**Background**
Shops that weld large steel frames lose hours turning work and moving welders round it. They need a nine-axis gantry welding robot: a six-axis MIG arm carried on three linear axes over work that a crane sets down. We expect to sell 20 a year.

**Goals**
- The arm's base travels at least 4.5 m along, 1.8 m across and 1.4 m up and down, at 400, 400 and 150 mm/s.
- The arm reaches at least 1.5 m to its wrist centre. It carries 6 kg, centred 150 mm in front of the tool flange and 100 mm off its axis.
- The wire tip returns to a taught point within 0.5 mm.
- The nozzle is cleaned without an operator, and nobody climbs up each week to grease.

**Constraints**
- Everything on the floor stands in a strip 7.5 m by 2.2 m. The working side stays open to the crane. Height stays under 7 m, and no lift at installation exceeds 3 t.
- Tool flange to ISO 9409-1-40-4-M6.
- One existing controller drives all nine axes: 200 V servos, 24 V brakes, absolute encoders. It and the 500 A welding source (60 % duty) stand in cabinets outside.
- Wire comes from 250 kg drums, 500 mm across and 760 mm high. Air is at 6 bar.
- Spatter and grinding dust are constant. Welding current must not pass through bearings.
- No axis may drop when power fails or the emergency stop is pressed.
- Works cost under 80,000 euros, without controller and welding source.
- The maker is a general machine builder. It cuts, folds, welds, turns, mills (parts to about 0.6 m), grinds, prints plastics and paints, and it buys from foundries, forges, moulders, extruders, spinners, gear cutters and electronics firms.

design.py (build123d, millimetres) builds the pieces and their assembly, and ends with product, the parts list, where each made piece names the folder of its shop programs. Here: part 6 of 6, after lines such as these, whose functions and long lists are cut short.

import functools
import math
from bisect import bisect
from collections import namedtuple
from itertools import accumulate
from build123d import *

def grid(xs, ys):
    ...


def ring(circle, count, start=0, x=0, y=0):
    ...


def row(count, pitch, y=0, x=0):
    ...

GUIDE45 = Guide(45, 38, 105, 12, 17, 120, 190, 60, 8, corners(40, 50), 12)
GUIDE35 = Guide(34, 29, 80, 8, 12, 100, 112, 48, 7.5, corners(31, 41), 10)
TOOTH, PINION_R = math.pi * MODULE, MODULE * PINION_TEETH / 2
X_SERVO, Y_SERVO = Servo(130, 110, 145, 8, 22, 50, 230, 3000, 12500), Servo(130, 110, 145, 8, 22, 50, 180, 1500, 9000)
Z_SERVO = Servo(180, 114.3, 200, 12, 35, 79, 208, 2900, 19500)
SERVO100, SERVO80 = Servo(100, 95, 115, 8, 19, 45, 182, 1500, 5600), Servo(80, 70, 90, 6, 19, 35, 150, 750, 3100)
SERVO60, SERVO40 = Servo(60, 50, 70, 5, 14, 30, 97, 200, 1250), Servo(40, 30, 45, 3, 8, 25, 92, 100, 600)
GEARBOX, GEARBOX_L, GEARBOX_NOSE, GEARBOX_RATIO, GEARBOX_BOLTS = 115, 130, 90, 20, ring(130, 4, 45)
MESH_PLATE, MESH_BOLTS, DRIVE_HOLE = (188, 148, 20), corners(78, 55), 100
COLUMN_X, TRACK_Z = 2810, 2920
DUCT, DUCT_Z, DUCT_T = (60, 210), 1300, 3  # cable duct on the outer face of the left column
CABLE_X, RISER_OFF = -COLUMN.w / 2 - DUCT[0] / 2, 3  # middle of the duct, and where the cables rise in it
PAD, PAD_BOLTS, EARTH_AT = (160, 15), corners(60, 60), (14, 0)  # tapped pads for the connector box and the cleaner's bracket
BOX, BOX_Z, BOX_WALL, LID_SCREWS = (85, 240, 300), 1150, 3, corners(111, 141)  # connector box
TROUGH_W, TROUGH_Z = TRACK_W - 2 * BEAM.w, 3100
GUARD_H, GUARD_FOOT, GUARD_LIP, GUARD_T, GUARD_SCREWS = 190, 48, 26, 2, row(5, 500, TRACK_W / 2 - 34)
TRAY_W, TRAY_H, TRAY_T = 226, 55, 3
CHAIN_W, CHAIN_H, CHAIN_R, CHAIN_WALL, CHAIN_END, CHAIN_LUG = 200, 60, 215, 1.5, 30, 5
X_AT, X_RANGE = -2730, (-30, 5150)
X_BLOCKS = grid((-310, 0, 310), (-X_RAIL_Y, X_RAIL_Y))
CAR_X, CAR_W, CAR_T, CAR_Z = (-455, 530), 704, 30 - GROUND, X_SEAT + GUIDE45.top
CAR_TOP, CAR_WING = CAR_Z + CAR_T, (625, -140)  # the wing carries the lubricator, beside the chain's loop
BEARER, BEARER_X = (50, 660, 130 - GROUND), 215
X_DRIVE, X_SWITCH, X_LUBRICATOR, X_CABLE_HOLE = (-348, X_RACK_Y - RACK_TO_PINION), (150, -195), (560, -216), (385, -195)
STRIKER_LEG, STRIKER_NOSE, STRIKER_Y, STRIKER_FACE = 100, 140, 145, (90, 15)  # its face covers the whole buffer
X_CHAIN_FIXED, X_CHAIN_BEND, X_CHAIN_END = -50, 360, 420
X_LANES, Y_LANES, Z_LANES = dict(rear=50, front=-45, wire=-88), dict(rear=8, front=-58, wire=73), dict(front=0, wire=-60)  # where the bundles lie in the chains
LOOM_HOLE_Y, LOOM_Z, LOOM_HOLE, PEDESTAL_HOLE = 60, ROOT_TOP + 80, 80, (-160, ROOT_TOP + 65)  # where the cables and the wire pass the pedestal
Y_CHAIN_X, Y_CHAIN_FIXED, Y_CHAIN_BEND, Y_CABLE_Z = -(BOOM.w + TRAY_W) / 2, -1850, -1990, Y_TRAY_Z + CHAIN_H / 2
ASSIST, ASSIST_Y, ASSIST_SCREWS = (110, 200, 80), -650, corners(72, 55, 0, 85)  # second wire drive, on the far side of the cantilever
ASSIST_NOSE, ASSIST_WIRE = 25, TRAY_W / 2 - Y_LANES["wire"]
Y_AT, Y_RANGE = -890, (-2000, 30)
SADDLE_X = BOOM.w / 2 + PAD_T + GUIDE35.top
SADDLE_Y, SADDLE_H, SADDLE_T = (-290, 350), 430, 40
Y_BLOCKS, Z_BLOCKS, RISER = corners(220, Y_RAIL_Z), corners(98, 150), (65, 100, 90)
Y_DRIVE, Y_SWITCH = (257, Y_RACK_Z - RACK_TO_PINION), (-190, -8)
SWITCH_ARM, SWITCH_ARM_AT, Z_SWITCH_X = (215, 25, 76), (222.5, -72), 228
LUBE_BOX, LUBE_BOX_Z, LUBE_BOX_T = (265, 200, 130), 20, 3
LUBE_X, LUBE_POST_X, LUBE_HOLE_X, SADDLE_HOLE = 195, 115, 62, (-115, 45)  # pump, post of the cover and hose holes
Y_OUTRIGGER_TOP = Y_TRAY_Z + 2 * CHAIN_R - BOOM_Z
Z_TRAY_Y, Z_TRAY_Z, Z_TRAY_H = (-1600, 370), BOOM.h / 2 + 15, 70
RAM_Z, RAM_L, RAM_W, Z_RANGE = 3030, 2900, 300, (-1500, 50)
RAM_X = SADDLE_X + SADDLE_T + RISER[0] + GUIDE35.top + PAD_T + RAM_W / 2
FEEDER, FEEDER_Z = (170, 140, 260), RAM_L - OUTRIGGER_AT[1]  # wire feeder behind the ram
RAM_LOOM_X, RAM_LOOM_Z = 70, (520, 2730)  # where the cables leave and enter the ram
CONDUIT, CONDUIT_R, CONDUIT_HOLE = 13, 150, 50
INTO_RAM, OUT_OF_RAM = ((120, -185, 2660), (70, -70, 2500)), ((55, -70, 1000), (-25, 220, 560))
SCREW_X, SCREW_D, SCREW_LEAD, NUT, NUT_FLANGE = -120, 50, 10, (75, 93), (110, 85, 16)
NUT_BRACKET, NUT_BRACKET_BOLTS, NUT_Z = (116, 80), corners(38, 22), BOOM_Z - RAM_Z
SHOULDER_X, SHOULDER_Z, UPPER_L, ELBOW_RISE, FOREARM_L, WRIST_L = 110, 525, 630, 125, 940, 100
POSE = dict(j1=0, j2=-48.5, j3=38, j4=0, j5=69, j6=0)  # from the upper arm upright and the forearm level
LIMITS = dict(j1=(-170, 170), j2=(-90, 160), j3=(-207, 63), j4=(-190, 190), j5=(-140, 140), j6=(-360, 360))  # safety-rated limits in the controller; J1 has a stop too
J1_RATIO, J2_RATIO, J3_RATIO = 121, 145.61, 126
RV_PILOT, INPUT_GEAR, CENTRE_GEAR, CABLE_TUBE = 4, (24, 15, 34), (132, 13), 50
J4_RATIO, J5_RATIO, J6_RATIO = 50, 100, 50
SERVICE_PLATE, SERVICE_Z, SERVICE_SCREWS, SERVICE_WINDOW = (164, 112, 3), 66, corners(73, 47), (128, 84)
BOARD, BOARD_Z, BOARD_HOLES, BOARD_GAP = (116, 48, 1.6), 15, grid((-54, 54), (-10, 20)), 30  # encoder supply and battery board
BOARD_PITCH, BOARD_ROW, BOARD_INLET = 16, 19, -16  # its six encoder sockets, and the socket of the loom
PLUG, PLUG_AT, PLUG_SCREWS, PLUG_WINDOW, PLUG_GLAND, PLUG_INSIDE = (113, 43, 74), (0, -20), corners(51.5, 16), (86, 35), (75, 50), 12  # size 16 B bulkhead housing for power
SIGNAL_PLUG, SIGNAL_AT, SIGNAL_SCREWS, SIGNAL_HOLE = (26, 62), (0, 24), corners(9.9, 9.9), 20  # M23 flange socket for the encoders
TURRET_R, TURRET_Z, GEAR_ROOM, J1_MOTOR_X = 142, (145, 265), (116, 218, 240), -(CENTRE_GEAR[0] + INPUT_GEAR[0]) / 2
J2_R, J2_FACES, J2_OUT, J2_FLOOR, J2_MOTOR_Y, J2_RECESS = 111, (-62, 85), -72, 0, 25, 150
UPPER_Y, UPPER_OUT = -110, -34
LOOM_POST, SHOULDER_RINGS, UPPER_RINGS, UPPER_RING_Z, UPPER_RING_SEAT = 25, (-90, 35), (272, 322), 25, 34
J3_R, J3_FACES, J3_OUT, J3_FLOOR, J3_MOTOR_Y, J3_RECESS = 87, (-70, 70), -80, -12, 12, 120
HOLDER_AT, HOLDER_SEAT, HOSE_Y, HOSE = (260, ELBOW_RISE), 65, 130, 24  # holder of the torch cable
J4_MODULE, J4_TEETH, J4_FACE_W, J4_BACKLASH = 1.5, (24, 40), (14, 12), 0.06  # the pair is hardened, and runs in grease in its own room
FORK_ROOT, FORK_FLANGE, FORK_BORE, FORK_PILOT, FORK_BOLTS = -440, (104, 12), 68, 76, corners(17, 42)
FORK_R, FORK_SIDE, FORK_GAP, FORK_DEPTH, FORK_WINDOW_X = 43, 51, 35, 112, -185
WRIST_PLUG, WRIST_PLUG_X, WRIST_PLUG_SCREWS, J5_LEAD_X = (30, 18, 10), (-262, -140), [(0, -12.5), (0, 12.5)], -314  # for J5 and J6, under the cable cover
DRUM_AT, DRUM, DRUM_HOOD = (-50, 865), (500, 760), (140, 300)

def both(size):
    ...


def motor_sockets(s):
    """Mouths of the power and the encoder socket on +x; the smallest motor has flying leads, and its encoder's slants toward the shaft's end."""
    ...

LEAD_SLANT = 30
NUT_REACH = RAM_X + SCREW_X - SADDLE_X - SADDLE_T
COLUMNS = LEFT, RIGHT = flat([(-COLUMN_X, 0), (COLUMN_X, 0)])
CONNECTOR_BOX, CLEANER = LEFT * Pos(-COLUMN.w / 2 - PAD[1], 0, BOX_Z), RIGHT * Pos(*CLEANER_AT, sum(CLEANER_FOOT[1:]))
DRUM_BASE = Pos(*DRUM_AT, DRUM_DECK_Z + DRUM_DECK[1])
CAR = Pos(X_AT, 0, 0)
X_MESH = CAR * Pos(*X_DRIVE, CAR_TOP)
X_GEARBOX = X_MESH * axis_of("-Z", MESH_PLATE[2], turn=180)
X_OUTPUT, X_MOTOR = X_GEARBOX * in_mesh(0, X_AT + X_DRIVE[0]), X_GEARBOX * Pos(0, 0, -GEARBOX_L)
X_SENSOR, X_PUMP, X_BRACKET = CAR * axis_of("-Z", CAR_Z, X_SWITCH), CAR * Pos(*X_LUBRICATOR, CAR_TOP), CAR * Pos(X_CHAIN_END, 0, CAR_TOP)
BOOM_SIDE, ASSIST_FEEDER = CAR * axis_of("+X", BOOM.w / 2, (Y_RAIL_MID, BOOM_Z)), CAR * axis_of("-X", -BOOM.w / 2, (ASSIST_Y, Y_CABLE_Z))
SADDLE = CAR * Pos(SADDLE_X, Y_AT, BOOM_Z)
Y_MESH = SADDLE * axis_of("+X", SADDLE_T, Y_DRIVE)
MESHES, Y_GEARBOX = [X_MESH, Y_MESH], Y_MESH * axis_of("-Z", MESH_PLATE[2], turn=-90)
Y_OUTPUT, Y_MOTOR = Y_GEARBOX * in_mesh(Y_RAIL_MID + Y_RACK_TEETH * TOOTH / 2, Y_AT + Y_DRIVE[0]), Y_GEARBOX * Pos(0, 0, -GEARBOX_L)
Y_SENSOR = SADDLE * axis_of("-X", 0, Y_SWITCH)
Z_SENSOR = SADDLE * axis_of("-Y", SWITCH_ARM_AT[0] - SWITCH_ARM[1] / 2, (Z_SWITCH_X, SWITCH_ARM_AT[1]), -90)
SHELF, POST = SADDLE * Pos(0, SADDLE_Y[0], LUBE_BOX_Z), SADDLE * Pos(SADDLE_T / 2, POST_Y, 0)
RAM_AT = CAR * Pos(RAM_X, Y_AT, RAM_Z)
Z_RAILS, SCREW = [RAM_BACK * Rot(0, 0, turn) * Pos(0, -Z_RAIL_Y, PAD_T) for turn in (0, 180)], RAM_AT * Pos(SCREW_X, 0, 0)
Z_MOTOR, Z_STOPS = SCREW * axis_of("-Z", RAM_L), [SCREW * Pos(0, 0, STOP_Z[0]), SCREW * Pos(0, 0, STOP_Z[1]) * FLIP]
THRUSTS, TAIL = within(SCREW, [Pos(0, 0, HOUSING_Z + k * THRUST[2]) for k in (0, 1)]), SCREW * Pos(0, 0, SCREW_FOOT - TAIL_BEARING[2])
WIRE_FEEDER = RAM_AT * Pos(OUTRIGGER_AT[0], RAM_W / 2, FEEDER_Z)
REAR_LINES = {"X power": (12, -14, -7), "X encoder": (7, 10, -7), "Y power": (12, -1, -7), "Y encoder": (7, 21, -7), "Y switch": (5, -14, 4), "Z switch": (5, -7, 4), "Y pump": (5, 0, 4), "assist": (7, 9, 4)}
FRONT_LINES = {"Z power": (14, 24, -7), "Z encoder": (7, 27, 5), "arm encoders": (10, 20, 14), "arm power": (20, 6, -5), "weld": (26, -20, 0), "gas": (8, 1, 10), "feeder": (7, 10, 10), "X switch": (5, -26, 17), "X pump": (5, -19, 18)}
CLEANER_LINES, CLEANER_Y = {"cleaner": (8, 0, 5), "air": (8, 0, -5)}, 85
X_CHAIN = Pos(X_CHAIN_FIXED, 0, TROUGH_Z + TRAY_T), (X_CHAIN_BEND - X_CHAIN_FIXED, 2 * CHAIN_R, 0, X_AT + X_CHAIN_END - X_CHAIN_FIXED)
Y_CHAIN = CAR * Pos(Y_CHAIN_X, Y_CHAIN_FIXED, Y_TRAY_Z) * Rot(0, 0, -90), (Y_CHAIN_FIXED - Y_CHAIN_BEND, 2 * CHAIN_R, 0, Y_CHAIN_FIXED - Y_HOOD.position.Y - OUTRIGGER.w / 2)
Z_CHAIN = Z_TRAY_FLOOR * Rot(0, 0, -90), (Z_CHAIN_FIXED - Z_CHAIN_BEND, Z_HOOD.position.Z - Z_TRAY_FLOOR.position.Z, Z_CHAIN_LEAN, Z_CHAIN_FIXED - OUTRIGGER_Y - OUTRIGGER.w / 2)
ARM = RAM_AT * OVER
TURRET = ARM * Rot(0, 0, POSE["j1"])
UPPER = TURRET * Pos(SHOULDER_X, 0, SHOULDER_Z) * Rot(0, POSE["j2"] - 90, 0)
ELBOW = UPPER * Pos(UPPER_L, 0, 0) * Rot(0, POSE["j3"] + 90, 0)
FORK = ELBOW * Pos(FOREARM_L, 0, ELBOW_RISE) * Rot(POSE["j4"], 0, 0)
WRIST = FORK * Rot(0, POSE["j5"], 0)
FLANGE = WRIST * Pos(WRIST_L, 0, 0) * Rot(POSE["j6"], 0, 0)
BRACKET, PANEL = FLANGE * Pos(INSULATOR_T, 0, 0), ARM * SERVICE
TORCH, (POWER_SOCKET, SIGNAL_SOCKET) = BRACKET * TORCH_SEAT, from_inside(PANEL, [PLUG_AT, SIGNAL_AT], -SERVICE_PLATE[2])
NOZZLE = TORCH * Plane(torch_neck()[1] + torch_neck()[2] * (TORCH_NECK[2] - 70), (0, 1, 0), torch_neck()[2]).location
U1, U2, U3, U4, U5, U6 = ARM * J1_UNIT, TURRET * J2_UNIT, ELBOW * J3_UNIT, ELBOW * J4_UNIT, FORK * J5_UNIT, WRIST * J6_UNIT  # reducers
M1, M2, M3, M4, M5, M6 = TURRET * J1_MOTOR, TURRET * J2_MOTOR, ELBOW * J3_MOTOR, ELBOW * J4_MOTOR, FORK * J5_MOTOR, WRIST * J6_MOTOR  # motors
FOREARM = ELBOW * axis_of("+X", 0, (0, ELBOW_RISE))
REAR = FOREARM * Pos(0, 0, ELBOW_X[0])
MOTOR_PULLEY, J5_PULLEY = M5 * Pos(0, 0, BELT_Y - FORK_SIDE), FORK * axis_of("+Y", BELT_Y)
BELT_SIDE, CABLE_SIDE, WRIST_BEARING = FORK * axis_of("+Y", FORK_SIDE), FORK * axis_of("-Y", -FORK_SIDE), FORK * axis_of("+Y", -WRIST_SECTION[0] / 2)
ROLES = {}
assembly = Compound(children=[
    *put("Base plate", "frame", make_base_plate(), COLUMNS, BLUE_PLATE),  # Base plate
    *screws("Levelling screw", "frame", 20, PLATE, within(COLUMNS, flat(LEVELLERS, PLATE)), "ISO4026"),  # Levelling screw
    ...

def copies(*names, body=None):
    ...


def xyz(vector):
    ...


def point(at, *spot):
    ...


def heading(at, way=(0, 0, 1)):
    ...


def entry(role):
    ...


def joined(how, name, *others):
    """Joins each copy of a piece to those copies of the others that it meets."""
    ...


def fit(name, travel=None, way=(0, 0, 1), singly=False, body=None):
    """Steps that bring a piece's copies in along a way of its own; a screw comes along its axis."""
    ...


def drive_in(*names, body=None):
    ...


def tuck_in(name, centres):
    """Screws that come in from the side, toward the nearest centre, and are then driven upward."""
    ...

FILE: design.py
def bring(names, way, travel):
    return [{"put": copies(*names), "from": list(way), "travel": travel}]


def aside(name, steps, way, travel):
    """A group that is built on the bench and then brought in."""
    first = {"put": steps[0]["put"]}
    return [{"group": name, "steps": [first, *steps[1:]]}, {"put": [f"@{name}"], **({"from": list(way), "travel": travel} if travel else {"path": way})}]


def motor(axis):
    return [f"{axis} {part}" for part in ("stator", "rotor", "brake", "encoder")]


def back(at):
    return heading(at, (0, 0, -1))


def rack_drive(axis, mesh, body):
    out = heading(mesh)
    steps = bring([*motor(axis), f"{axis} gearbox case", f"{axis} gearbox output"], out, 100) + fit(f"{axis} mesh plate", 130, (0, 0, -1)) + drive_in("Gearbox screw", body=body) + drive_in(f"{axis} pinion", "Pinion screw", body=f"{axis} pinion")
    jack = drive_in("Jack block", "Jack block screw", body=body)
    washers = [{"put": [copy], "path": [xyz(Vector(out) * 10), xyz(Vector(heading(mesh, (0, y, 0))) * 150)]} for copy, (_, y) in zip(copies("Mesh washer", body=body), MESH_BOLTS)]
    return jack + aside(f"{axis} drive", steps, out, 700) + washers + drive_in("Mesh screw", "Jack screw", body=body)


def cycloid_joint(axis, unit, at):
    """The reducer goes in from one side, and the motor with its gear from the other."""
    parts = [f"{axis} {part}" for part in ("case", "carrier", "main bearing inner", "main bearing outer", "oil seal", "case O-ring", "hub O-ring") if f"{axis} {part}" in ROLES]
    geared = bring(motor(axis), back(at), 100) + fit(f"{axis} input gear", 60) + drive_in("Input gear screw", body=f"{axis} rotor")
    return bring(parts, heading(unit), 200) + drive_in(f"{axis} case screw") + fit(f"{axis} motor O-ring", 100, (0, 0, -1)) + aside(f"{axis} motor", geared, back(at), 300) + drive_in(f"{axis} motor screw")


def wave(axis):
    return [f"{axis} {part}" for part in ("case", "flexspline", "output bearing inner", "output bearing outer", "wave generator")]


def order():
    up, down, corner = (0, 0, 1), (0, 0, -1), (1, 0, 1)
    columns = [{"put": copies("Base plate")}, *fit("Column tube", 300, singly=True), *fit("Front gusset", 300, corner), *fit("Foot gusset", 300, corner), *fit("Head plate", 100),
               *fit("Head gusset", 300, corner), *fit("Mounting pad", 100), *fit("Cable duct", 200, (0, -1, 0)), *fit("Head dowel", 60), *drive_in("Levelling screw")]
    track = [*fit("Side beam", 400, singly=True)[:1], *fit("Beam stub", 400, singly=True)[:1], *bring(["Cross member"], up, 400), *fit("Side beam", 300, (0, 1, 0), True)[1:], *fit("Beam stub", 300, (0, 1, 0), True)[1:], *fit("Seat plate", 100, down),
             *fit("Transport foot", 100, down), *fit("End plate", 400, singly=True), *fit("X buffer bracket", 400), *fit("X tray", 400, singly=True),
             *fit("Front rail pad", 100, singly=True), *fit("Rear rail pad", 100, singly=True), *fit("X cam", 50)]
    carriage = [*fit("Carriage plate"), *fit("Bearer", 200), *fit("Striker", 200, down), *fit("Striker face", 50, (1, 0, 0)), *fit("Root dowel", 60), *fit("X switch"), *drive_in("X switch screw")]
    cantilever = [*fit("Root plate"), *fit("Pedestal side", 250), *fit("Pedestal web", 250), *fit("Cantilever tube", 300), *fit("Cantilever cap", 500), *fit("Root gusset", 300, (1, 0, 0)), *fit("Top rib", 150),
                  *fit("Upper rail pad", 100), *fit("Lower rail pad", 100), *fit("Y buffer bracket", 100, (1, 0, 0)), *fit("Y cam", 50), *fit("Tray bracket", 300, (1, 0, 0)), *fit("Y tray", 200)]
    screw = [*bring(["Ball screw", "Ball nut"], up, 100), *fit("Nut bracket", 300, down), *drive_in("Ball nut screw"), {"put": ["Stop block-2"], "from": up, "travel": 400},
             *bring(["Tail bearing inner", "Tail bearing outer"], down, 30), *fit("Circlip", 20, down), {"put": ["Stop block-1"], "from": down, "travel": 80}, *fit("Buffer pad", 25), *fit("Z buffer", 45), *fit("Bearing cover", 150),
             *[{"put": [f"Thrust bearing {side}-{k}" for side in ("inner", "outer")], "from": up, "travel": 120} for k in (1, 2)], *fit("Locknut", 80), *fit("Screw housing", 200), *tuck_in("Bearing cover screw", [SCREW])]
    saddle = [*fit("Saddle plate"), *fit("Buffer dog", 100, (-1, 0, 0)), *drive_in("Dog screw", "Y switch", "Y switch screw"), *fit("Switch arm", 100, (1, 0, 0)), *drive_in("Switch arm screw", "Z switch", "Z switch screw")]
    ram = [*fit("Ram tube"), *fit("Stop pad", 100), *fit("Rail carrier", 200, (-1, 0, 0)), *fit("Ram head", 100), *fit("Ram foot", 100, down), *fit("Z rail pad", 100), *fit("Z cam", 50), *fit("Arm dowel", 40), *drive_in("Rail pin", body="ram"), *fit("Z rail", 100), *drive_in("Z rail screw"),
           {"put": copies("Z block")[1::2], "from": down, "travel": 1200}, *aside("ball screw", screw, [[0, 0, -5], [-300, 0, 0]], None), *drive_in("Housing screw", "Stop block screw"), *aside("Z motor", bring(motor("Z"), up, 50) + fit("Coupling", 60, down) + fit("Coupling screw", 40), up, 180), *drive_in("Z motor screw"),
           {"put": copies("Z block")[::2], "from": down, "travel": 900}, *fit("Block riser", 100, (-1, 0, 0)), *fit("Ram guard", 100, (0, -1, 0)), *drive_in("Ram guard screw"),
           *aside("saddle", saddle, (-1, 0, 0), 400), *drive_in("Z block screw", "Nut bracket screw")]
    post = [*fit("Post foot"), *fit("Saddle post", 100), *fit("Y outrigger", 100), *fit("Post gusset", 150, corner), *fit("Y chain hood", 100), *fit("Y hood cheek", 100, corner)]
    outrigger = [*fit("Outrigger foot"), *fit("Outrigger stub", 100, (0, -1, 0)), *fit("Z outrigger", 100, (-1, 0, 0)), *fit("Z chain hood", 100), *fit("Z hood cheek", 100, corner)]
    bracket = [*fit("Bracket flange"), *fit("Bracket arm", 100, (0, -1, 0)), *fit("Bracket elbow", 100, (-1, 0, 0)), *fit("Bracket post", 100), *fit("Bracket table", 50)]
    cleaner = [*fit("Cleaner stand"), *bring(["Cleaner head", "Reamer motor", "Reamer", "Cleaner knob"], up, 80), *drive_in("Cleaner head screw", "Cleaner top", "Cleaner top screw"), *fit("Wire cutter", 50, (-1, 0, 0)), *fit("Sprayer", 50, (1, 0, 0)), *fit("Cleaner module screw", 120)]
    panel = [*fit("Service plate"), *drive_in("Board spacer", "Spacer screw", "Arm plug", "Plug screw", "Encoder plug", "Encoder plug screw", "Battery board", "Board screw")]
    j4_motor = [*bring(motor("J4"), back(M4), 50), *drive_in("J4 pinion", "J4 pinion screw"), *fit("J4 plate", 60), *drive_in("J4 motor screw"),
                {"put": copies("Guard holder"), "path": [xyz(Vector(back(REAR)) * 6), xyz(Vector(heading(REAR, (0, -1, 0))) * 80)]}, *drive_in("Guard holder screw")]
    j4_reducer = [*bring(wave("J4")[1:-1], heading(U4), 60), *fit("Guard bush", 40), *bring(["J4 wave generator", "J4 case"], back(U4), 60)]  # the bush is pressed while the cup is open for an anvil
    j5_motor = [*bring(motor("J5"), back(M5), 50), *fit("J5 plate", 40), *drive_in("J5 motor screw", "Motor pulley", "Motor pulley screw")]
    j6_motor = [*bring(motor("J6"), back(M6), 50), *fit("J6 plate", 40), *drive_in("J6 motor screw"), *fit("J6 wave generator", 40), *fit("J6 cam screw", 40), *bring(wave("J6")[:-1], heading(U6), 50)]
    wrist = [*fit("Wrist fork"), *fit("Wrist body", 150, (1, 0, 0)), *bring(wave("J5"), back(U5), 70), *drive_in("J5 case screw"), *fit("J5 hub screw", 100), *bring(["Wrist bearing inner", "Wrist bearing outer"], heading(CABLE_SIDE), 50),
             *fit("Trunnion", 50, down), *drive_in("Trunnion screw", "J5 pulley", "J5 pulley screw"), *aside("J5 motor", j5_motor, heading(M5), 120), {"put": copies("J5 belt"), "in_place": "wound"}, *drive_in("J5 plate screw"),
             *drive_in("J6 dowel"), *aside("J6 motor", j6_motor, heading(U6), 130), *drive_in("J6 case screw"),
             *aside("tool flange", fit("Tool flange") + drive_in("Tool dowel"), heading(U6), 30), *drive_in("J6 hub screw", "Wrist plug", "Wrist plug screw", "Belt cover", "Cable cover"), *fit("Side cover screw", 60)]
    elbow = [*fit("Elbow housing"), *fit("Elbow plug", 30), {"put": copies("J4 seal"), "from": back(REAR), "travel": 60}, *cycloid_joint("J3", U3, M3), *drive_in("Grease plug", body="elbow"), *fit("J3 cover", 120, down), *drive_in("J3 cover screw", "Hose holder", "Loom holder", body="elbow"), *aside("J4 reducer", j4_reducer, heading(U4), 60), *drive_in("J4 case screw"),
             *aside("drive tube", fit("Drive tube") + fit("Tube key") + fit("J4 gear", 50, down) + drive_in("J4 gear screw") + bring(["Tube bearing inner", "Tube bearing outer"], back(REAR), 40), back(REAR), 420), *aside("J4 motor", j4_motor, back(REAR), 80), *drive_in("J4 plate screw", "Lead guard"),
             *fit("J4 guard", 130), *drive_in("J4 guard screw", "Guard tube", "Elbow lid", "Elbow lid screw"), *fit("Forearm tube", 80), *fit("J4 hub screw", 200), *drive_in("Fork dowel")]
    centre = [*fit("J1 centre gear"), *({"put": [f"Centre bearing {side}-{k}" for side in ("inner", "outer")], "from": way, "travel": 40} for k, way in ((1, heading(U1)), (2, back(U1))))]
    turret = [*fit("Turret"), *fit("Tube seal", 130, down), *aside("centre gear", centre, heading(U1), 130), *cycloid_joint("J1", U1, M1), *aside("J1 guard", fit("J1 guard") + fit("J1 guard foot", 180), heading(TURRET), 220),
              *drive_in("J1 guard screw"), *cycloid_joint("J2", U2, M2), *drive_in("Grease plug", body="turret"), *fit("Loom guard", 150), *fit("J2 cover", 150, down), *drive_in("J2 cover screw", "Loom holder", body="turret")]
    arm = [*fit("Arm base"), *drive_in("J1 stop", "J1 stop screw"), *aside("turret", turret, heading(ARM), 100), *fit("J1 hub screw", 150), *aside("panel", panel, back(PANEL), 80), *drive_in("Service plate screw"),
           *fit("Upper arm", 100, (0, -1, 0)), *fit("Shoulder ring", 50), *fit("J2 hub screw", 110), *drive_in("Loom holder", body="upper arm"),
           *aside("elbow", elbow, back(U3), 100), *fit("Elbow ring", 50), *fit("J3 hub screw", 100), *fit("Grease plug", 70, body="upper arm"), *aside("wrist", wrist, heading(FOREARM), 60), *drive_in("Fork screw")]
    edges = [name for name in ROLES if name.endswith("trim")]  # cut from a strip, threaded through each hole and pushed onto its edge
    glands = [*fit("Left gland", 600), {"put": copies("Right gland"), "path": [[0, 0, 5], [-250, 0, 0], [0, 0, -300]]}, *fit("Gland screw", 600)]
    guards, guard_screws, first = fit("Track guard", 250, singly=True), copies("Track guard screw"), len(GUARD_SCREWS)
    hooked = [[0, 0, 4], [0, -42, 0], [0, 0, 400]]  # the strikers' faces pass under the rack; the carriage is pushed aside for the last guard's screws
    torch = [*fit("Torch bracket"), *fit("Bracket dowel", 20, down), *fit("Torch dowel", 20)]
    return [*columns, *aside("track", track, up, 300), *tuck_in("Head bolt", COLUMNS), *glands, *drive_in("Rail pin", body="frame"), *fit("X rail", 100, singly=True), *drive_in("X rail screw"), *fit("X rack", 100, singly=True), *drive_in("Rack screw", "Rack dowel", body="frame"),
            *fit("X buffer", 25), *guards[1:], {"put": guard_screws[first:], "from": up, "travel": 25}, *fit("X block", 1100, (-1, 0, 0)), *aside("carriage", carriage, hooked, None), *drive_in("X block screw"),
            {**guards[0], "from": (0, -1, 0)}, {"put": guard_screws[:first], "from": up, "travel": 25}, *rack_drive("X", X_MESH, "carriage"),
            *bring(["X lubricator", "X lubricator lid"], up, 200), *drive_in("X lubricator screw"), *aside("cantilever", cantilever, up, 400), *drive_in("Root bolt", "Assist feeder", "Assist feeder screw"),
            *drive_in("Rail pin", body="carriage"), *fit("Y rail", 100), *drive_in("Y rail screw"), *fit("Y rack", 100, singly=True), *drive_in("Rack screw", "Rack dowel", body="carriage"), *fit("Y buffer", 25), *fit("Y block", 2800, (-1, 0, 0)),
            *aside("ram", ram, (1, 0, 0), 300), *drive_in("Y block screw"), *rack_drive("Y", Y_MESH, "saddle"), *aside("Z tray", fit("Z tray") + fit("Tray arm", 100) + fit("Tray nut"), up, 300),
            *drive_in("Tray arm screw"), *aside("post", post, up, 200), *drive_in("Post screw"), *aside("shelf", fit("Lubricator shelf") + fit("Cover post", 50), (0, -1, 0), 100), *drive_in("Shelf screw"),
            *bring(["Y lubricator", "Y lubricator lid"], (0, -1, 0), 220), *drive_in("Y lubricator screw", "Y lubricator nut"), *fit("Lubricator cover", 250, (0, -1, 0)), *drive_in("Lubricator cover screw"),
            *aside("outrigger", outrigger, (0, -1, 0), 100), *drive_in("Outrigger screw"), *fit("Wire feeder", 100, (0, 1, 0)), *drive_in("Feeder screw"), *aside("arm", arm, down, 100), *fit("Arm bolt", 300),
            *drive_in("Insulating flange"), *aside("torch bracket", torch, heading(U6), 50), *drive_in("Insulating bush", "Torch bracket screw"),
            *bring(["Torch mount", "Torch body", "Torch neck", "Gas nozzle"], back(TORCH), 100), *drive_in("Torch screw"),
            *fit("X chain bracket", 300), *drive_in("X bracket screw"), *[{"put": copies(name), "in_place": "threaded"} for name in (*edges, "X chain", "Y chain", "Z chain")],
            *drive_in(*[f"{axis} chain{end} screw" for axis in "XYZ" for end in ("", " end")], "Y chain nut"), {"put": copies("Z chain nut"), "path": [[0, 0, -15], [0, 250, 0]]},
            *fit("Connector box", 150, (-1, 0, 0)), *fit("Box screw", 110), *fit("Earth screw", 110),
            *aside("lid", fit("Box lid") + drive_in("Stop button") + fit("Button nut", 50), (-1, 0, 0), 60), *drive_in("Lid screw"),
            *aside("bracket", bracket, (0, -1, 0), 300), *drive_in("Bracket screw"), *aside("cleaner", cleaner, up, 100), *drive_in("Cleaner screw"),
            *aside("drum stand", fit("Drum deck") + fit("Drum guide", 150, (0, 1, 0)) + fit("Drum foot", 60, down) + fit("Drum rail", 100, (0, 1, 0)), up, 100), *bring(["Wire drum", "Drum chime", "Drum clamp ring", "Drum hood"], up, 200)]

def joins():
    welds = {  # MAG fillets; plates are bevelled where they butt
        "Column tube": ["Base plate", "Column tube", "Head plate", "Front gusset", "Foot gusset", "Head gusset", "Cable duct", "Mounting pad"], "Base plate": ["Front gusset", "Foot gusset"], "Head plate": ["Head gusset"],
        "Side beam": ["Beam stub", "Seat plate", "Cross member", "Transport foot", "End plate", "Front rail pad", "Rear rail pad", "X buffer bracket"],
        "Beam stub": ["Seat plate", "Cross member", "End plate", "Front rail pad", "Rear rail pad", "X buffer bracket"], "X tray": ["Cross member"], "X cam": ["Front rail pad"],
        "Bracket arm": ["Bracket flange", "Bracket elbow"], "Bracket post": ["Bracket elbow", "Bracket table"], "Drum guide": ["Drum foot", "Drum deck"], "Drum rail": ["Drum foot"], "Carriage plate": ["Bearer", "Striker"], "Striker": ["Striker face"],
        "Root plate": ["Pedestal side", "Pedestal web", "Root gusset"], "Pedestal side": ["Pedestal web", "Root gusset"], "Y tray": ["Tray bracket"],
        "Cantilever tube": ["Pedestal side", "Pedestal web", "Root gusset", "Cantilever cap", "Top rib", "Upper rail pad", "Lower rail pad", "Y buffer bracket", "Y cam", "Tray bracket"],
        "Z tray": ["Tray arm", "Tray nut"], "Lubricator shelf": ["Cover post"], "Saddle post": ["Post foot", "Y outrigger", "Post gusset"], "Y outrigger": ["Post gusset", "Y chain hood", "Y hood cheek"],
        "Ram tube": ["Rail carrier", "Ram head", "Ram foot", "Stop pad"], "Rail carrier": ["Z rail pad", "Z cam", "Ram head", "Ram foot"], "Outrigger stub": ["Outrigger foot", "Z outrigger"], "Z outrigger": ["Z chain hood", "Z hood cheek"],
        "J1 guard": ["J1 guard foot"]}
    presses = {  # m6 dowels in H7 holes and the usual k5 and N7 bearing seats; floors and shoulders, not the fits, take what pushes along them
        "Head dowel": ["Head plate"], "Root dowel": ["Bearer"], "Arm dowel": ["Ram foot"], "Tool dowel": ["Tool flange"], "Ball screw": ["Tail bearing inner", "Thrust bearing inner"], "Tube seal": ["Turret"], "J4 seal": ["Elbow housing"],
        "Drive tube": ["Tube bearing inner"], "Wrist bearing inner": ["Trunnion"], "Wrist bearing outer": ["Wrist body"], "Guard bush": ["J4 flexspline"],
        "Rail pin": ["Rear rail pad", "Upper rail pad", "Z rail pad"], "Rack dowel": ["Rear rail pad", "Upper rail pad"], "Fork dowel": ["Forearm tube"], "J6 dowel": ["Wrist body"], "Torch bracket": ["Bracket dowel", "Torch dowel"],
        "J1 centre gear": ["Centre bearing inner"]}
    seats = [[copies("Centre bearing outer")[1], *copies("Turret"), "press"]]  # the other outer ring slides into the reducer, as the tube bearing's does into the J4 plate
    crimps = {"Wire drum": ["Drum chime", "Drum clamp ring"]}  # the upper ring is not crimped: its latch draws it shut round drum and hood
    tables = {"weld": welds, "press": presses, "crimp": crimps, "glue": {"Guard tube": ["Guard holder"]}, "rests": {"Wire drum": ["Drum deck"], "Drum hood": ["Wire drum"]}}
    return seats + [join for how, table in tables.items() for name, others in table.items() for join in joined(how, name, *others)]


def slide(name, fixed, moving, at, axis, travel):
    return {"name": name, "type": "slide", "on": fixed, "moves": moving, "at": point(at, 0, 0, 0), "axis": axis, "range": list(travel)}


def hinge(name, fixed, moving, at, way=(0, 0, 1), **more):
    limits = {"range": [end - POSE[name.lower()] for end in LIMITS[name.lower()]]} if name.lower() in LIMITS else {}
    return {"name": name, "type": "hinge", "on": fixed, "moves": moving, "at": point(at, 0, 0, 0), "axis": heading(at, way), **limits, **more}


def follows(joint, drive, ratio, follower, driver, **more):
    return {"follows": joint, "drive": drive, "ratio": ratio, "between": [f"{follower}-1", f"{driver}-1"], **more}


def way(body, frame, radius, *spots):
    """Corners of a cable's way on one body, with their bend radius."""
    return [(body, (frame * Pos(*spot)).position, radius) for spot in spots]


def laid(route, u=0, v=0):
    """Points and directions along a way, for the cable that lies at (u, v) in its bundle."""
    runs = [(b[1] - a[1]).normalized() for a, b in zip(route, route[1:])]
    across = Vector(1, 0, 0) if abs(runs[0].Y) > 0.9 else Vector(0, 1, 0)
    across = (across - runs[0] * across.dot(runs[0])).normalized()
    off = across * u + runs[0].cross(across) * v
    through = [[route[0][0], route[0][1] + off, runs[0]]]
    for (body, corner, radius), before, after in zip(route[1:], runs, runs[1:]):
        angle = before.get_angle(after)
        back = radius * math.tan(math.radians(angle / 2))
        if (through[-1][1] - corner + before * back - off).length > 1:
            through.append([body, corner - before * back + off, before])
        if angle > 0.1:
            off = off.rotate(Axis((0, 0, 0), before.cross(after)), angle)
            through.append([body, corner + after * back + off, after])
    through.append([route[-1][0], route[-1][1] + off, runs[-1]])
    return [[body, xyz(at), xyz(run)] for body, at, run in through]


def in_chain(chain, y, fixed, moving):
    at, (lower, rise, lean, end) = chain
    knee, mid = lower + CHAIN_R * math.tan(math.radians(45 + lean / 2)), CHAIN_H / 2
    return way(fixed, at, CHAIN_R, (0, y, mid), (knee, y, mid)) + way(moving, at, CHAIN_R, (knee - rise * math.tan(math.radians(lean)), y, mid + rise), (end, y, mid + rise))


def socket(body, at, s, k, lead=45, radius=25):
    """The last corner before a motor's power (0) or encoder (1) socket, and the socket."""
    out, _, z = motor_sockets(s)[k]
    out = min(0.4 * s.frame, 38) + 20 if s is Z_SERVO and k else out
    return way(body, at, radius, (out + lead, 0, z), (out, 0, z))


def sensor(body, at):
    return way(body, at, 16, (70, 14, 22), (32, 14, 22))


def flying_lead(body, at, lead, radius=11):
    """The last corner before the smallest motor's encoder, and the mouth of its slanting outlet."""
    outlet = at * Pos(motor_sockets(SERVO40)[1]) * Rot(0, LEAD_SLANT, 0)
    return way(body, outlet, radius, (0, 0, lead), (0, 0, 0))


def branch(through, lead, radius, route):
    """A line runs on by lead where its bundle ends, and then goes its own way."""
    body, (end, run) = through[-1][0], map(Vector, through[-1][1:])
    return through + laid([(body, end, 0), (body, end + run * lead, radius), *route])[1:]


def turned_by(angle, u, v):
    """A place in a bundle that is twisted."""
    spot = Vector(u, v).rotate(Axis.Z, angle)
    return spot.X, spot.Y


def grease_lines():
    """A 4 mm line from a pump to each guide block, to both pinions and to the ball nut."""
    lines, under, reach = [], CAR_Z - 15, GUIDE45.block_l / 2
    stem = way("carriage", X_PUMP, 0, (-47, 10, 28)) + way("carriage", CAR, 23, (*X_CABLE_HOLE, CAR_TOP + 28), (*X_CABLE_HOLE, CAR_Z - 1))
    ends = [[(x + reach, STRIKER_Y + 35, under)] * (y > 0) + [(x + reach + (40 if x else 15), y, under), (x + reach, y, under)] for x, y in X_BLOCKS]
    ends += [[(X_DRIVE[0] + 75, X_DRIVE[1], under - 25), (X_DRIVE[0] + PINION_R + 6, X_DRIVE[1], under - 25)]]
    for spot, (lane, _), end in zip(ring(19, 7), row(7, 5, 0, -125), ends):
        trunk = [(X_CABLE_HOLE[0] - 30, lane, under), (end[0][0], lane, under)] * (end[0][0] < X_CABLE_HOLE[0])
        lines.append(branch(laid(stem, *spot), 14, 12, way("carriage", CAR, 12, *trunk, *end)))
    stem = way("saddle", SHELF, 25, (LUBE_X - 40, -80, -28), (LUBE_HOLE_X, -80, -28), (LUBE_HOLE_X, -35, 0), (LUBE_HOLE_X, 50, 0))
    hole = way("saddle", SADDLE, 20, (LUBE_HOLE_X + 4, -190, SADDLE_HOLE[1] - 5), (LUBE_HOLE_X + 4, *SADDLE_HOLE), (0, *SADDLE_HOLE))
    face, reach, edge, nipple = SADDLE_T + RISER[0] + 9, GUIDE35.block_l / 2, -SADDLE_H / 2 - 6, -42
    nose = SADDLE_T + NUT_REACH - math.sqrt((NUT_FLANGE[0] / 2) ** 2 - nipple ** 2)
    lower, behind = ([[(-14, y - math.copysign(reach + 30, y), z), (-14, y - math.copysign(reach, y), z)] for y, z in Y_BLOCKS if z * side > 0] for side in (-1, 1))
    behind += [[(-30, Y_DRIVE[0] - 80, Y_DRIVE[1]), (-30, Y_DRIVE[0] - PINION_R - 6, Y_DRIVE[1])]]
    ahead = [[(LUBE_HOLE_X - 10, -170, w := math.copysign(72, z)), (LUBE_HOLE_X - 10, y, w), (face, y, w), (face, y, z - math.copysign(reach, z))] for y, z in Z_BLOCKS]
    ahead += [[(LUBE_HOLE_X, -170, w := NUT_BRACKET[1] / 2 + NUT_FLANGE[2] - 4), (LUBE_HOLE_X + 20, nipple, w), (nose, nipple, w)]]
    # The Y buffers pass close behind the saddle, so the lines to the lower Y blocks go round its lower edge
    ahead += [[(x, -200, -20), (x, -200, edge), (x, w := end[0][1], edge), (-14, w, edge), *end] for x, end in zip((SADDLE_T + 4, SADDLE_T + 10), lower)]
    spots = ring(22, 10)
    lines += [branch(laid(stem, *spot), 14, 12, way("saddle", SADDLE, 12, *end)) for spot, end in zip(spots, ahead)]
    return lines + [branch(laid(stem, *spot) + laid(hole, *inner), 14, 12, way("saddle", SADDLE, 12, *end)) for spot, inner, end in zip(spots[len(ahead):], ring(6, 3), behind)]


def gantry_cables():
    """Diameter, points and, if it isn't black rubber, finish of each line from the connector box and the drum to the arm's base and the torch."""
    found, floor, riser, level = [], Location(), -COLUMN_X + CABLE_X + RISER_OFF, TROUGH_Z + TRAY_T + CHAIN_H / 2
    box_floor, lines = BOX_Z - BOX[2] / 2 + BOX_WALL, {**REAR_LINES, **FRONT_LINES, **CLEANER_LINES}
    run, top, in_tray, (low, high) = level + 2 * CHAIN_R, Y_OUTRIGGER_TOP + CHAIN_H / 2, Z_TRAY_Z + TRAY_T + CHAIN_H / 2, RAM_LOOM_Z

    def bundled(name, route, end):
        d, u, v = lines[name]
        found.append((d, laid(route, u, v) + laid(end)))

    def branched(name, through, *own_way):
        found.append((lines[name][0], branch(through, *own_way)))

    def track(lane):
        y = X_LANES[lane]
        return way("frame", floor, 100, (riser - 13, y, box_floor), (riser - 13, y, DUCT_Z - 70), (riser, y, DUCT_Z - 15), (riser, y, level)) + in_chain(X_CHAIN, y, "frame", "carriage")

    def pedestal(lane, y):
        return track(lane) + way("carriage", CAR, 100, (X_CHAIN_END - 40, X_LANES[lane], run), (BEARER_X, y, LOOM_Z))

    # The rear bundle serves the X motor, the assist feeder and the saddle
    rear, side = pedestal("rear", LOOM_HOLE_Y), Y_CHAIN_X + Y_LANES["rear"]
    risen = rear + way("carriage", CAR, 60, (side, LOOM_HOLE_Y, LOOM_Z), (side, LOOM_HOLE_Y, Y_CABLE_Z), (side, -300, Y_CABLE_Z))
    saddle = risen + in_chain(Y_CHAIN, Y_LANES["rear"], "carriage", "saddle") + way("saddle", SADDLE, 60, (side - SADDLE_X, 35, top), (side - SADDLE_X + 60, 35, top - 85), (20, 35, top - 85), (20, 35, 420))
    for k, kind in enumerate(("power", "encoder")):
        y, z = 30 + 12 * k, (X_MOTOR * Pos(motor_sockets(X_SERVO)[k])).position.Z
        bundled(f"X {kind}", rear + way("carriage", CAR, 0, (-170, LOOM_HOLE_Y, LOOM_Z)), way("carriage", CAR, 40, (-260, y, LOOM_Z), (-400, y, LOOM_Z), (-503, y, z)) + socket("carriage", X_MOTOR, X_SERVO, k, 69, 40))
        bundled(f"Y {kind}", saddle, way("saddle", SADDLE, 40, (20, 35 + 16 * k, 320), (20, 35 + 16 * k, 255 + 20 * k), (20, Y_DRIVE[0], 255 + 20 * k)) + socket("saddle", Y_MOTOR, Y_SERVO, k, 120 + 20 * k, 40))
    branched("assist", laid(risen, *lines["assist"][1:]), 40, 25, way("carriage", ASSIST_FEEDER, 25, (150, 110, 45), (ASSIST[0] / 2, 110, 45)))
    bundled("Y switch", saddle, way("saddle", SADDLE, 16, (-9, 60, 310), (-9, 60, -22), (-22, -60, -22)) + sensor("saddle", Y_SENSOR))
    bundled("Z switch", saddle, way("saddle", SADDLE, 16, (35, 50, 310), (35, 50, 250), (70, 360, 250), (70, 360, -142), (Z_SWITCH_X, 360, -142)) + sensor("saddle", Z_SENSOR))
    bundled("Y pump", saddle, way("saddle", SADDLE, 16, (69, 20, 310), (69, 20, 255), (69, -240, 255), (LUBE_HOLE_X, -240, LUBE_BOX_Z)) + way("saddle", SHELF, 16, (LUBE_HOLE_X, -40, 0), (LUBE_HOLE_X + 10, -70, 25), (LUBE_X - 41, -70, 25)))

    # The front bundle serves the carriage's switch and pump, and goes on through the Y and Z chains to the ram. It is twisted between the chains, to lie flat in each
    z = run - FRONT_LINES["X switch"][2]
    branched("X switch", laid(track("front"), *lines["X switch"][1:]), X_CHAIN_END - 310, 16, way("carriage", CAR, 16, (310, X_CABLE_HOLE[1], z), (*X_CABLE_HOLE, z), (*X_CABLE_HOLE, CAR_Z - 22)) + sensor("carriage", X_SENSOR))
    branched("X pump", laid(track("front"), *lines["X pump"][1:]), X_CHAIN_END - 298, 16, way("carriage", CAR, 16, (298, X_LUBRICATOR[1], z), (X_LUBRICATOR[0] - 95, X_LUBRICATOR[1], z)) + way("carriage", X_PUMP, 16, (-95, 0, 60), (-48, 0, 60)))
    side = Y_CHAIN_X + Y_LANES["front"]
    risen = pedestal("front", -LOOM_HOLE_Y) + way("carriage", CAR, 110, (side, -LOOM_HOLE_Y, LOOM_Z), (side, -LOOM_HOLE_Y, Y_CABLE_Z), (side, -250, Y_CABLE_Z))
    twist = way("carriage", CAR, 0, (side, -550, Y_CABLE_Z), (side, -600, Y_CABLE_Z))
    boom = way("carriage", CAR, 0, (side, -900, Y_CABLE_Z)) + in_chain(Y_CHAIN, Y_LANES["front"], "carriage", "saddle") + way("saddle", SADDLE, 0, (side - SADDLE_X, 30, top))
    crest = way("saddle", SADDLE, 0, *[(side * (1 - t) - SADDLE_X, 250, top + (in_tray - top) * t) for t in (0.45, 0.55)])
    ram = (way("saddle", SADDLE, 0, (-SADDLE_X, 30, in_tray)) + in_chain(Z_CHAIN, Z_LANES["front"], "saddle", "ram")
           + way("ram", RAM_AT, 100, (-RAM_X, -270, RAM_L - 20), (-420, -270, RAM_L - 20), (-190, -270, high), (RAM_LOOM_X, -270, high)))
    head, foot = ram + way("ram", RAM_AT, 0, (RAM_LOOM_X, -130, high)), ram + way("ram", RAM_AT, 100, (RAM_LOOM_X, 0, high), (RAM_LOOM_X, 0, low), (RAM_LOOM_X, 165, low))

    def to_ram(name, route, *own_way):
        _, u, v = lines[name]
        branched(name, laid(risen, u, v) + laid(twist, *turned_by(45, u, v)) + laid(boom, u, v) + laid(crest, -u, -v) + laid(route, -u, -v), *own_way)

    for k, name in enumerate(("Z power", "Z encoder")):
        x, out = RAM_LOOM_X + 16 * k - 8, SCREW_X + socket("ram", floor, Z_SERVO, k)[1][1].X
        to_ram(name, head, 30 - 10 * k, 45, way("ram", RAM_AT, 45, (15, -15 - 35 * k, high - 7 + 20 * k), (RAM_LOOM_X, 9 - 18 * k, RAM_L - 60)) + socket("ram", Z_MOTOR, Z_SERVO, k, x - out, 45))
    reach, z = PLUG_GLAND[0], -SERVICE_Z - PLUG_AT[1]
    to_ram("arm power", foot, 62, 62, way("ram", RAM_AT, 62, (100, 225, low - 140), (100, 225, z)) + way("ram", POWER_SOCKET, 62, (225, 0, PLUG_GLAND[1]), (reach, 0, PLUG_GLAND[1])))
    reach, z = SIGNAL_PLUG[1], -SERVICE_Z - SIGNAL_AT[1]
    to_ram("arm encoders", foot, 35, 32, way("ram", RAM_AT, 35, (72, 185, low - 140), (72, 185, z)) + way("ram", SIGNAL_SOCKET, 35, (185, 0, reach + 45), (0, 0, reach + 45), (0, 0, reach)))
    lid = FEEDER[2] - 70
    for name, lead, radius, (x, y) in (("weld", 160, 80, (-14, 105)), ("gas", 85, 30, (26, 105)), ("feeder", 100, 30, (26, 125))):
        to_ram(name, foot, lead, radius, way("ram", WIRE_FEEDER, radius, (x, y, lid + radius + 20), (x, y, lid)))

    # The wire runs from the drum through the X chain to the assist feeder, and through the Y and Z chains to the feeder on the ram. It comes up in front of the X tray, away from the strikers
    x_lane, side, z_lane, (y, z), nose = X_LANES["wire"], Y_CHAIN_X + Y_LANES["wire"], Z_LANES["wire"], PEDESTAL_HOLE, ASSIST[0] / 2 + ASSIST_NOSE
    to_assist = (way("frame", floor, CONDUIT_R, (*DRUM_AT, DRUM_BASE.position.Z + DRUM[1] + DRUM_HOOD[1] - 4), (*DRUM_AT, 2550), (-830, -175, 2830), (-610, -175, level + 35), (-310, x_lane, level + 35), (-150, x_lane, level))
                 + in_chain(X_CHAIN, x_lane, "frame", "carriage") + way("carriage", CAR, CONDUIT_R, (300, x_lane, run), (200, y, z - 5), (-240, y, z - 5), (side, y, Y_CABLE_Z), (side, ASSIST_Y + nose, Y_CABLE_Z)))
    to_feeder = (way("carriage", CAR, 0, (side, ASSIST_Y - nose, Y_CABLE_Z)) + in_chain(Y_CHAIN, Y_LANES["wire"], "carriage", "saddle")
                 + way("saddle", SADDLE, CONDUIT_R, (side - SADDLE_X, 165, top), (z_lane - SADDLE_X, 165, in_tray)) + in_chain(Z_CHAIN, z_lane, "saddle", "ram")
                 + way("ram", RAM_AT, CONDUIT_R, (z_lane - RAM_X, INTO_RAM[0][1], RAM_L - 20), (*INTO_RAM[0][:2], RAM_L - 20), *INTO_RAM, *OUT_OF_RAM, (*OUT_OF_RAM[1][:2], FEEDER_Z + lid)))
    found += [(CONDUIT, laid(route), "#dcdce0 plastic") for route in (to_assist, to_feeder)]

    # The torch cable hangs in a loop under the feeder, and slides through its holder on the elbow
    found.append((HOSE, laid(way("ram", WIRE_FEEDER, 150, (0, 85, -105), (0, 85, -380)) + way("elbow", ELBOW, 130, (493, 300, 395), (100, 200, 465), (60, HOSE_Y, ELBOW_RISE))
                             + way("forearm", FORK, 130, (-560, HOSE_Y, 0), (-300, HOSE_Y + 40, -120)) + way("flange", TORCH, 130, (-170, 0, 0), (0, 0, 0)))))

    # Current and air for the cleaner run along the trough and down the right column
    y, z, lane = CLEANER_Y, TROUGH_Z + 10, TROUGH_W / 2 - 35
    cleaner = (way("frame", floor, 35, (riser, y, box_floor), (riser, y, z), (riser + 90, lane, z)) + way("frame", RIGHT, 35, (-420, lane, z), (-320, lane, z - 80), (CABLE_X, y, z - 80), (CABLE_X, y, 1500), (CABLE_X, -420, 1500))
               + way("frame", CLEANER, 35, (0, 140, 1500 - CLEANER.position.Z), (0, 70, 1500 - CLEANER.position.Z)))
    found += [(d, laid(cleaner, u, v)) for d, u, v in CLEANER_LINES.values()]
    found.append((5, laid(way("frame", CONNECTOR_BOX, 16, (40 - BOX[0], 0, 0), (-20, 0, 0), (-20, 0, BOX_WALL - BOX[2] / 2)))))
    found.append((9, laid(way("frame", CONNECTOR_BOX, 28, (-39, EARTH_AT[0], BOX_WALL - BOX[2] / 2), (-39, *EARTH_AT), (-BOX_WALL - 6, *EARTH_AT))), "green and yellow rubber"))
    return found + [(4, line, "black plastic") for line in grease_lines()]


def round_shoulder(angle, r, y):
    """A spot on the turret, by its angle from straight out along J1 and its distance from J2."""
    return SHOULDER_X + r * math.sin(math.radians(angle)), y, SHOULDER_Z + r * math.cos(math.radians(angle))


def arm_cables():
    """Power comes from one plug; the encoder lines come from the other by way of the board."""
    board, inlet = BOARD_GAP + BOARD[2], BOARD_Z + BOARD_INLET
    found = [(7, laid(way("ram", PANEL, 21, (*SIGNAL_AT, 2), (*SIGNAL_AT, 23.5), (78, 20, 23.5), (78, 10, 75), (0, inlet, 75), (0, inlet, board))))]
    bore = way("ram", ARM, 42, (-110, 0, 50), (0, 0, 50), (0, 0, 200)) + way("turret", TURRET, 0, (0, 0, TURRET_Z[1] + 10))

    # The loom for J3 to J6 is tied in each holder. Its loop at J2 is 500 long and needs 380 at most; that at J3 is 670 and needs 420
    (first, last), r, y = SHOULDER_RINGS, J2_R + LOOM_POST, UPPER_Y + UPPER_RING_SEAT + LOOM_POST
    behind = -J3_R - LOOM_POST
    limb = (way("turret", TURRET, 32, (-2, 0, 330), (-2, 0, 400), (SHOULDER_X - r, 0, 470), round_shoulder(first + 25, r + 14, 0), round_shoulder(-15, r + 14, 42), round_shoulder(last, r, 42),
                round_shoulder(last, r, -48), round_shoulder(8, 275, -48))
            + way("upper arm", UPPER, 32, (195, y, UPPER_RING_Z - 85), (175, y, UPPER_RING_Z), (UPPER_RINGS[1] + 55, y, UPPER_RING_Z))
            + way("elbow", ELBOW, 32, (-20, -48, -330), (-200, -48, -160), (behind, -48, 0), (behind, 10, 0)))
    loom = [(0, 0), *ring(13, 7)]
    tube = way("elbow", ELBOW, 18, (behind, 34, 24), (behind, 34, 40), (-106, 0, 70), (-106, 0, ELBOW_RISE), (0, 0, ELBOW_RISE)) + way("forearm", FORK, 0, (FORK_ROOT + 60, 0, 0))

    # The wrist's leads end in plugs under the cable cover, and each motor's own leads begin there
    plug_y, reach = -FORK_SIDE - WRIST_PLUG[2] / 2, WRIST_PLUG[0] / 2
    for axis, spots in enumerate(zip(ring(30, 6), ring(17, 6, 30)), 1):
        for k, spot in enumerate(spots):
            d = 3.5 if k else (8, 8, 7, 5, 4, 4)[axis - 1]
            x, y, z = (row(6, BOARD_PITCH)[axis - 1][0], BOARD_Z + BOARD_ROW, board) if k else (row(6, 10)[axis - 1][0], PLUG_AT[1], PLUG_INSIDE - SERVICE_PLATE[2])
            through = laid(way("ram", PANEL, 0, (x, y, z), (x, y, 40))) + laid(bore, *spot)
            if axis == 1:
                through = branch(through, 30 + 12 * k, 25, way("turret", TURRET, 25, (-5, 111, 305 + 12 * k)) + socket("turret", M1, SERVO100, k))
            elif axis == 2:
                through = branch(through, 42 + 12 * k, 25, way("turret", TURRET, 25, (45, 95 + 14 * k, 330 + 12 * k)) + socket("turret", M2, SERVO100, k, 100))
            else:
                through += laid(limb, *loom[2 * (axis - 3) + k])
            if axis == 3:
                through = branch(through, 20, 25, socket("elbow", M3, SERVO80, k, 59 + 10 * k))
            elif axis == 4:
                through = branch(through, 22, 16, way("elbow", ELBOW, 16, (-124 - 36 * k, 70, 70)) + socket("elbow", M4, SERVO60, k, 32, 16))
            elif axis > 4:
                x, sign, z = WRIST_PLUG_X[axis - 5], 2 * axis - 11, 5 * k - 2.5
                window = FORK_WINDOW_X + 5 * sign
                through += laid(tube, *grid(both(4.2), both(4.2))[2 * (axis % 2) + k])
                through += laid(way("forearm", FORK, 13, (-335, 5 * sign + z, 24), (-240, 5 * sign + z, 24), (window, -10, z), (window, plug_y, z), (x - sign * reach, plug_y, z)))
                own = way("forearm", FORK, 0, (x + sign * reach, plug_y, z))
                if axis == 5:
                    own += way("forearm", FORK, 12, (J5_LEAD_X, plug_y, z))
                    own += way("forearm", FORK, 11, (J5_LEAD_X, -38, z), (-335, -22, 6), (-328, 0, 6)) + flying_lead("forearm", M5, 25) if k else socket("forearm", M5, SERVO40, 0, 12, 12)
                else:
                    own += way("forearm", FORK, 12, (-100, plug_y, z), (-50, -61, z), (0, -61, z), (0, -38, z))
                    own += way("wrist", WRIST, 11, (0, -22.3, 3)) + flying_lead("wrist", M6, 8.6) if k else socket("wrist", M6, SERVO40, 0, 6, 12)
                found.append((d, laid(own)))
            found.append((d, through))
    return found


def cables():
    return [{"d": d, "finish": finish[0] if finish else "black rubber", "through": through} for d, through, *finish in gantry_cables() + arm_cables()]


# Each axis: rated and peak force or torque at the joint, and its speed. Each is the lesser of what the gearing bears and what the motor gives
# through it, at 90 % for racks and screw, 80 % for cycloidal and 70 % for strain-wave reducers
DRIVES = dict(X=(5500, 14000, 500), Y=(2800, 8000, 500), Z=(10000, 25000, 167), J1=(400, 1200, 210), J2=(555, 1500, 190), J3=(240, 610, 210), J4=(33, 56, 400), J5=(22, 57, 360), J6=(11, 23, 600))
PER_MM = math.degrees(1 / PINION_R)

if __name__ == "__main__":
    product = {
        "name": "Nine-axis cantilever gantry welding robot",
        "yearly": 20,
        "pieces": {name: entry(role) for name, role in ROLES.items()},
        "bodies": {body: copies(*ROLES, body=body) for body in dict.fromkeys(body for role in ROLES.values() for body in role.bodies)},
        "joins": joins(),
        "joints": [
            slide("X", "frame", "carriage", CAR * Pos(0, 0, CAR_Z), [1, 0, 0], X_RANGE), slide("Y", "carriage", "saddle", SADDLE, [0, 1, 0], Y_RANGE), slide("Z", "saddle", "ram", SCREW * Pos(0, 0, NUT_Z), [0, 0, 1], Z_RANGE),
            # J2 has its whole range only clear of the columns and the track, and with the forearm stretched out, and J5 only with the torch turned aside;
            # the torch cable, which hangs outside, allows J4 and J6 together one turn each way
            hinge("J1", "ram", "turret", U1, (0, 0, -1)), hinge("J2", "turret", "upper arm", U2, (0, 0, -1), after={"X": 2000, "Z": -1400, "J3": -128}), hinge("J3", "upper arm", "elbow", U3, (0, 0, -1)),
            hinge("J4", "elbow", "forearm", U4), hinge("J5", "forearm", "wrist", U5, (0, 0, -1), after={"J6": 90}), hinge("J6", "wrist", "flange", U6),
            hinge("X pinion", "carriage", "X pinion", X_GEARBOX), hinge("X rotor", "carriage", "X rotor", X_MOTOR), hinge("Y pinion", "saddle", "Y pinion", Y_GEARBOX), hinge("Y rotor", "saddle", "Y rotor", Y_MOTOR),
            hinge("Z screw", "ram", "Z screw", THRUSTS[0]), hinge("J1 centre gear", "turret", "J1 centre gear", TURRET * Pos(0, 0, GEAR_ROOM[1])), hinge("J1 rotor", "turret", "J1 rotor", M1),
            hinge("J2 rotor", "turret", "J2 rotor", M2), hinge("J3 rotor", "elbow", "J3 rotor", M3), hinge("J4 tube", "elbow", "J4 tube", REAR), hinge("J4 rotor", "elbow", "J4 rotor", M4),
            hinge("J5 shaft", "forearm", "J5 shaft", J5_PULLEY), hinge("J5 rotor", "forearm", "J5 rotor", M5), hinge("J6 rotor", "wrist", "J6 rotor", M6)],

        "stops": [{"joint": joint, "at": end, "between": [f"{moving}-{k if joint == 'X' else 1}", f"{joint} buffer-{k if joint != 'Z' else 3 - k}"]}
                  for joint, travel, moving in (("X", X_RANGE, "Striker face"), ("Y", Y_RANGE, "Buffer dog"), ("Z", Z_RANGE, "Nut bracket")) for k, end in enumerate(travel, 1)],
        "couples": [  # each pinion runs over all lengths of its rack; each planetary gearbox is sold with its motor; the gears inside the reducers are not drawn
            follows("X pinion", "X", -PER_MM, "X pinion", "X rack"), follows("X rotor", "X pinion", GEARBOX_RATIO, "X rotor", "X gearbox output", unit=True),
            {**follows("Y pinion", "Y", -PER_MM, "Y pinion", "Y rack"), "between": ["Y pinion-1", "Y rack-3"]}, follows("Y rotor", "Y pinion", GEARBOX_RATIO, "Y rotor", "Y gearbox output", unit=True),
            follows("Z screw", "Z", 360 / SCREW_LEAD, "Ball screw", "Ball nut", unit=True),
            follows("J1 centre gear", "J1", J1_RATIO * INPUT_GEAR[0] / CENTRE_GEAR[0], "J1 centre gear", "J1 carrier", unit=True),
            follows("J1 rotor", "J1 centre gear", CENTRE_GEAR[0] / INPUT_GEAR[0], "J1 input gear", "J1 centre gear", unit=True),
            follows("J2 rotor", "J2", -J2_RATIO, "J2 input gear", "J2 carrier", unit=True), follows("J3 rotor", "J3", J3_RATIO, "J3 input gear", "J3 carrier", unit=True),
            follows("J4 tube", "J4", -J4_RATIO, "J4 wave generator", "J4 flexspline", unit=True), follows("J4 rotor", "J4 tube", -J4_TEETH[1] / J4_TEETH[0], "J4 pinion", "J4 gear"),
            follows("J5 shaft", "J5", -J5_RATIO, "J5 wave generator", "J5 flexspline", unit=True), follows("J5 rotor", "J5 shaft", 1, "Motor pulley", "J5 pulley", belt="J5 belt-1"),
            follows("J6 rotor", "J6", -J6_RATIO, "J6 wave generator", "J6 flexspline", unit=True)],
        "drives": [{"joint": axis, "by": [f"{axis} stator-1", f"{axis} rotor-1"], "rated": rated, "peak": peak, "speed": speed, "brake": True} for axis, (rated, peak, speed) in DRIVES.items()],
        "tools": [{"on": "Tool flange-1", "at": point(FLANGE, 0, 0, 0), "payload_kg": 6}],
        "slings": [["X chain-1", "frame", "carriage"], ["Y chain-1", "carriage", "saddle"], ["Z chain-1", "saddle", "ram"]],
        # Rails, all from the controller and the welding source outside, each behind its own breaker there, by the four sockets of the connector box:
        #   servo bus 3 x 200 V, 63 A; 24 V, 10 A for brakes, switches, pumps, cleaner and the arm's board; 5 V, 2 A, with sense lines, for the X, Y and Z encoders; 42 V, 10 A for the two feeders;
        #   welding current 14 to 39 V, 500 A at 60 % duty, whose return is clamped to the work.
        # The board in the arm's base steps 24 V down to 5 V for the six encoders: it draws 0.15 A, which loses 0.3 V in 22 m of 0.5 mm2. Its cell backs them up with 3.6 V, through a diode and a resistor.
        # Each motor has its own amplifier, brake output and encoder input in the controller. Peak current, power and brake cable, encoder cable:
        #   X 56 A, 4 x 2.5 + 2 mm2 (12 mm), 7 mm; Y 28 A, 4 x 2.5 + 2 (12 mm), 7 mm; Z 56 A, 4 x 4 + 2 (14 mm), 7 mm;
        #   J1 and J2 28 A, 4 x 1.5 + 2 (8 mm); J3 17 A, 4 x 0.75 + 2 (7 mm); J4 6 A (5 mm); J5 and J6 3 A (4 mm); encoders 3.5 mm.
        #   The arm's six come in one 20 mm and one 10 mm cable to two unlike plugs on its base; J1 to J3 have the 40 A poles. The sleeve and ties of the arm's loom are not drawn
        # The three switch blocks (5 mm) go to the safety inputs; pumps (5 mm) and cleaner (8 mm) to 24 V outputs. An 8 mm hose brings the cleaner air at 6 bar.
        # The 150 mm2 welding cable (26 mm, 23 W a metre), the gas hose (8 mm) and the lead for the feeder and the collision sensor (7 mm) end at the feeder,
        #   and go on with the wire as the 24 mm torch cable, 3 m long. The pale tubes are the wire's roller conduits; the assist feeder between them has a 7 mm lead of its own.
        #   The feeders' drive blocks and the torch's bracket are insulated from the machine, so no welding current passes its bearings or earth cores.
        # The stop button's two break contacts (5 mm), in line with the gate of the fence round the cell, open the servo contactors, drop all nine brakes and cut the arc.
        # A green and yellow 25 mm2 lead earths the frame by a screw of its own
        "cables": cables(),
        "order": order(),
        "show": [{"move": {"X": 1200, "Y": -900, "Z": -800, "J1": 60, "J2": 50, "J3": -45, "J4": 25, "J5": -45, "J6": -25}, "seconds": 2.5},
                 {"move": {"X": 2600}, "seconds": 2, "steady": True},
                 {"move": {"X": 0, "Y": 0, "Z": 0, "J1": 0, "J2": 0, "J3": 0, "J4": 0, "J5": 0, "J6": 0}, "seconds": 2.5}],
        "stands": False,
        "mounted": copies("Base plate", "Drum foot"),
        "spec": {"grams": 6_600_000,
                 "volts": 200, "flows": [{"of": "shielding gas", "bar": 0.5, "in": point(TORCH, 20, 0, 0), "out": point(NOZZLE, 0, 0, 55), "bore": 6}]},
    }
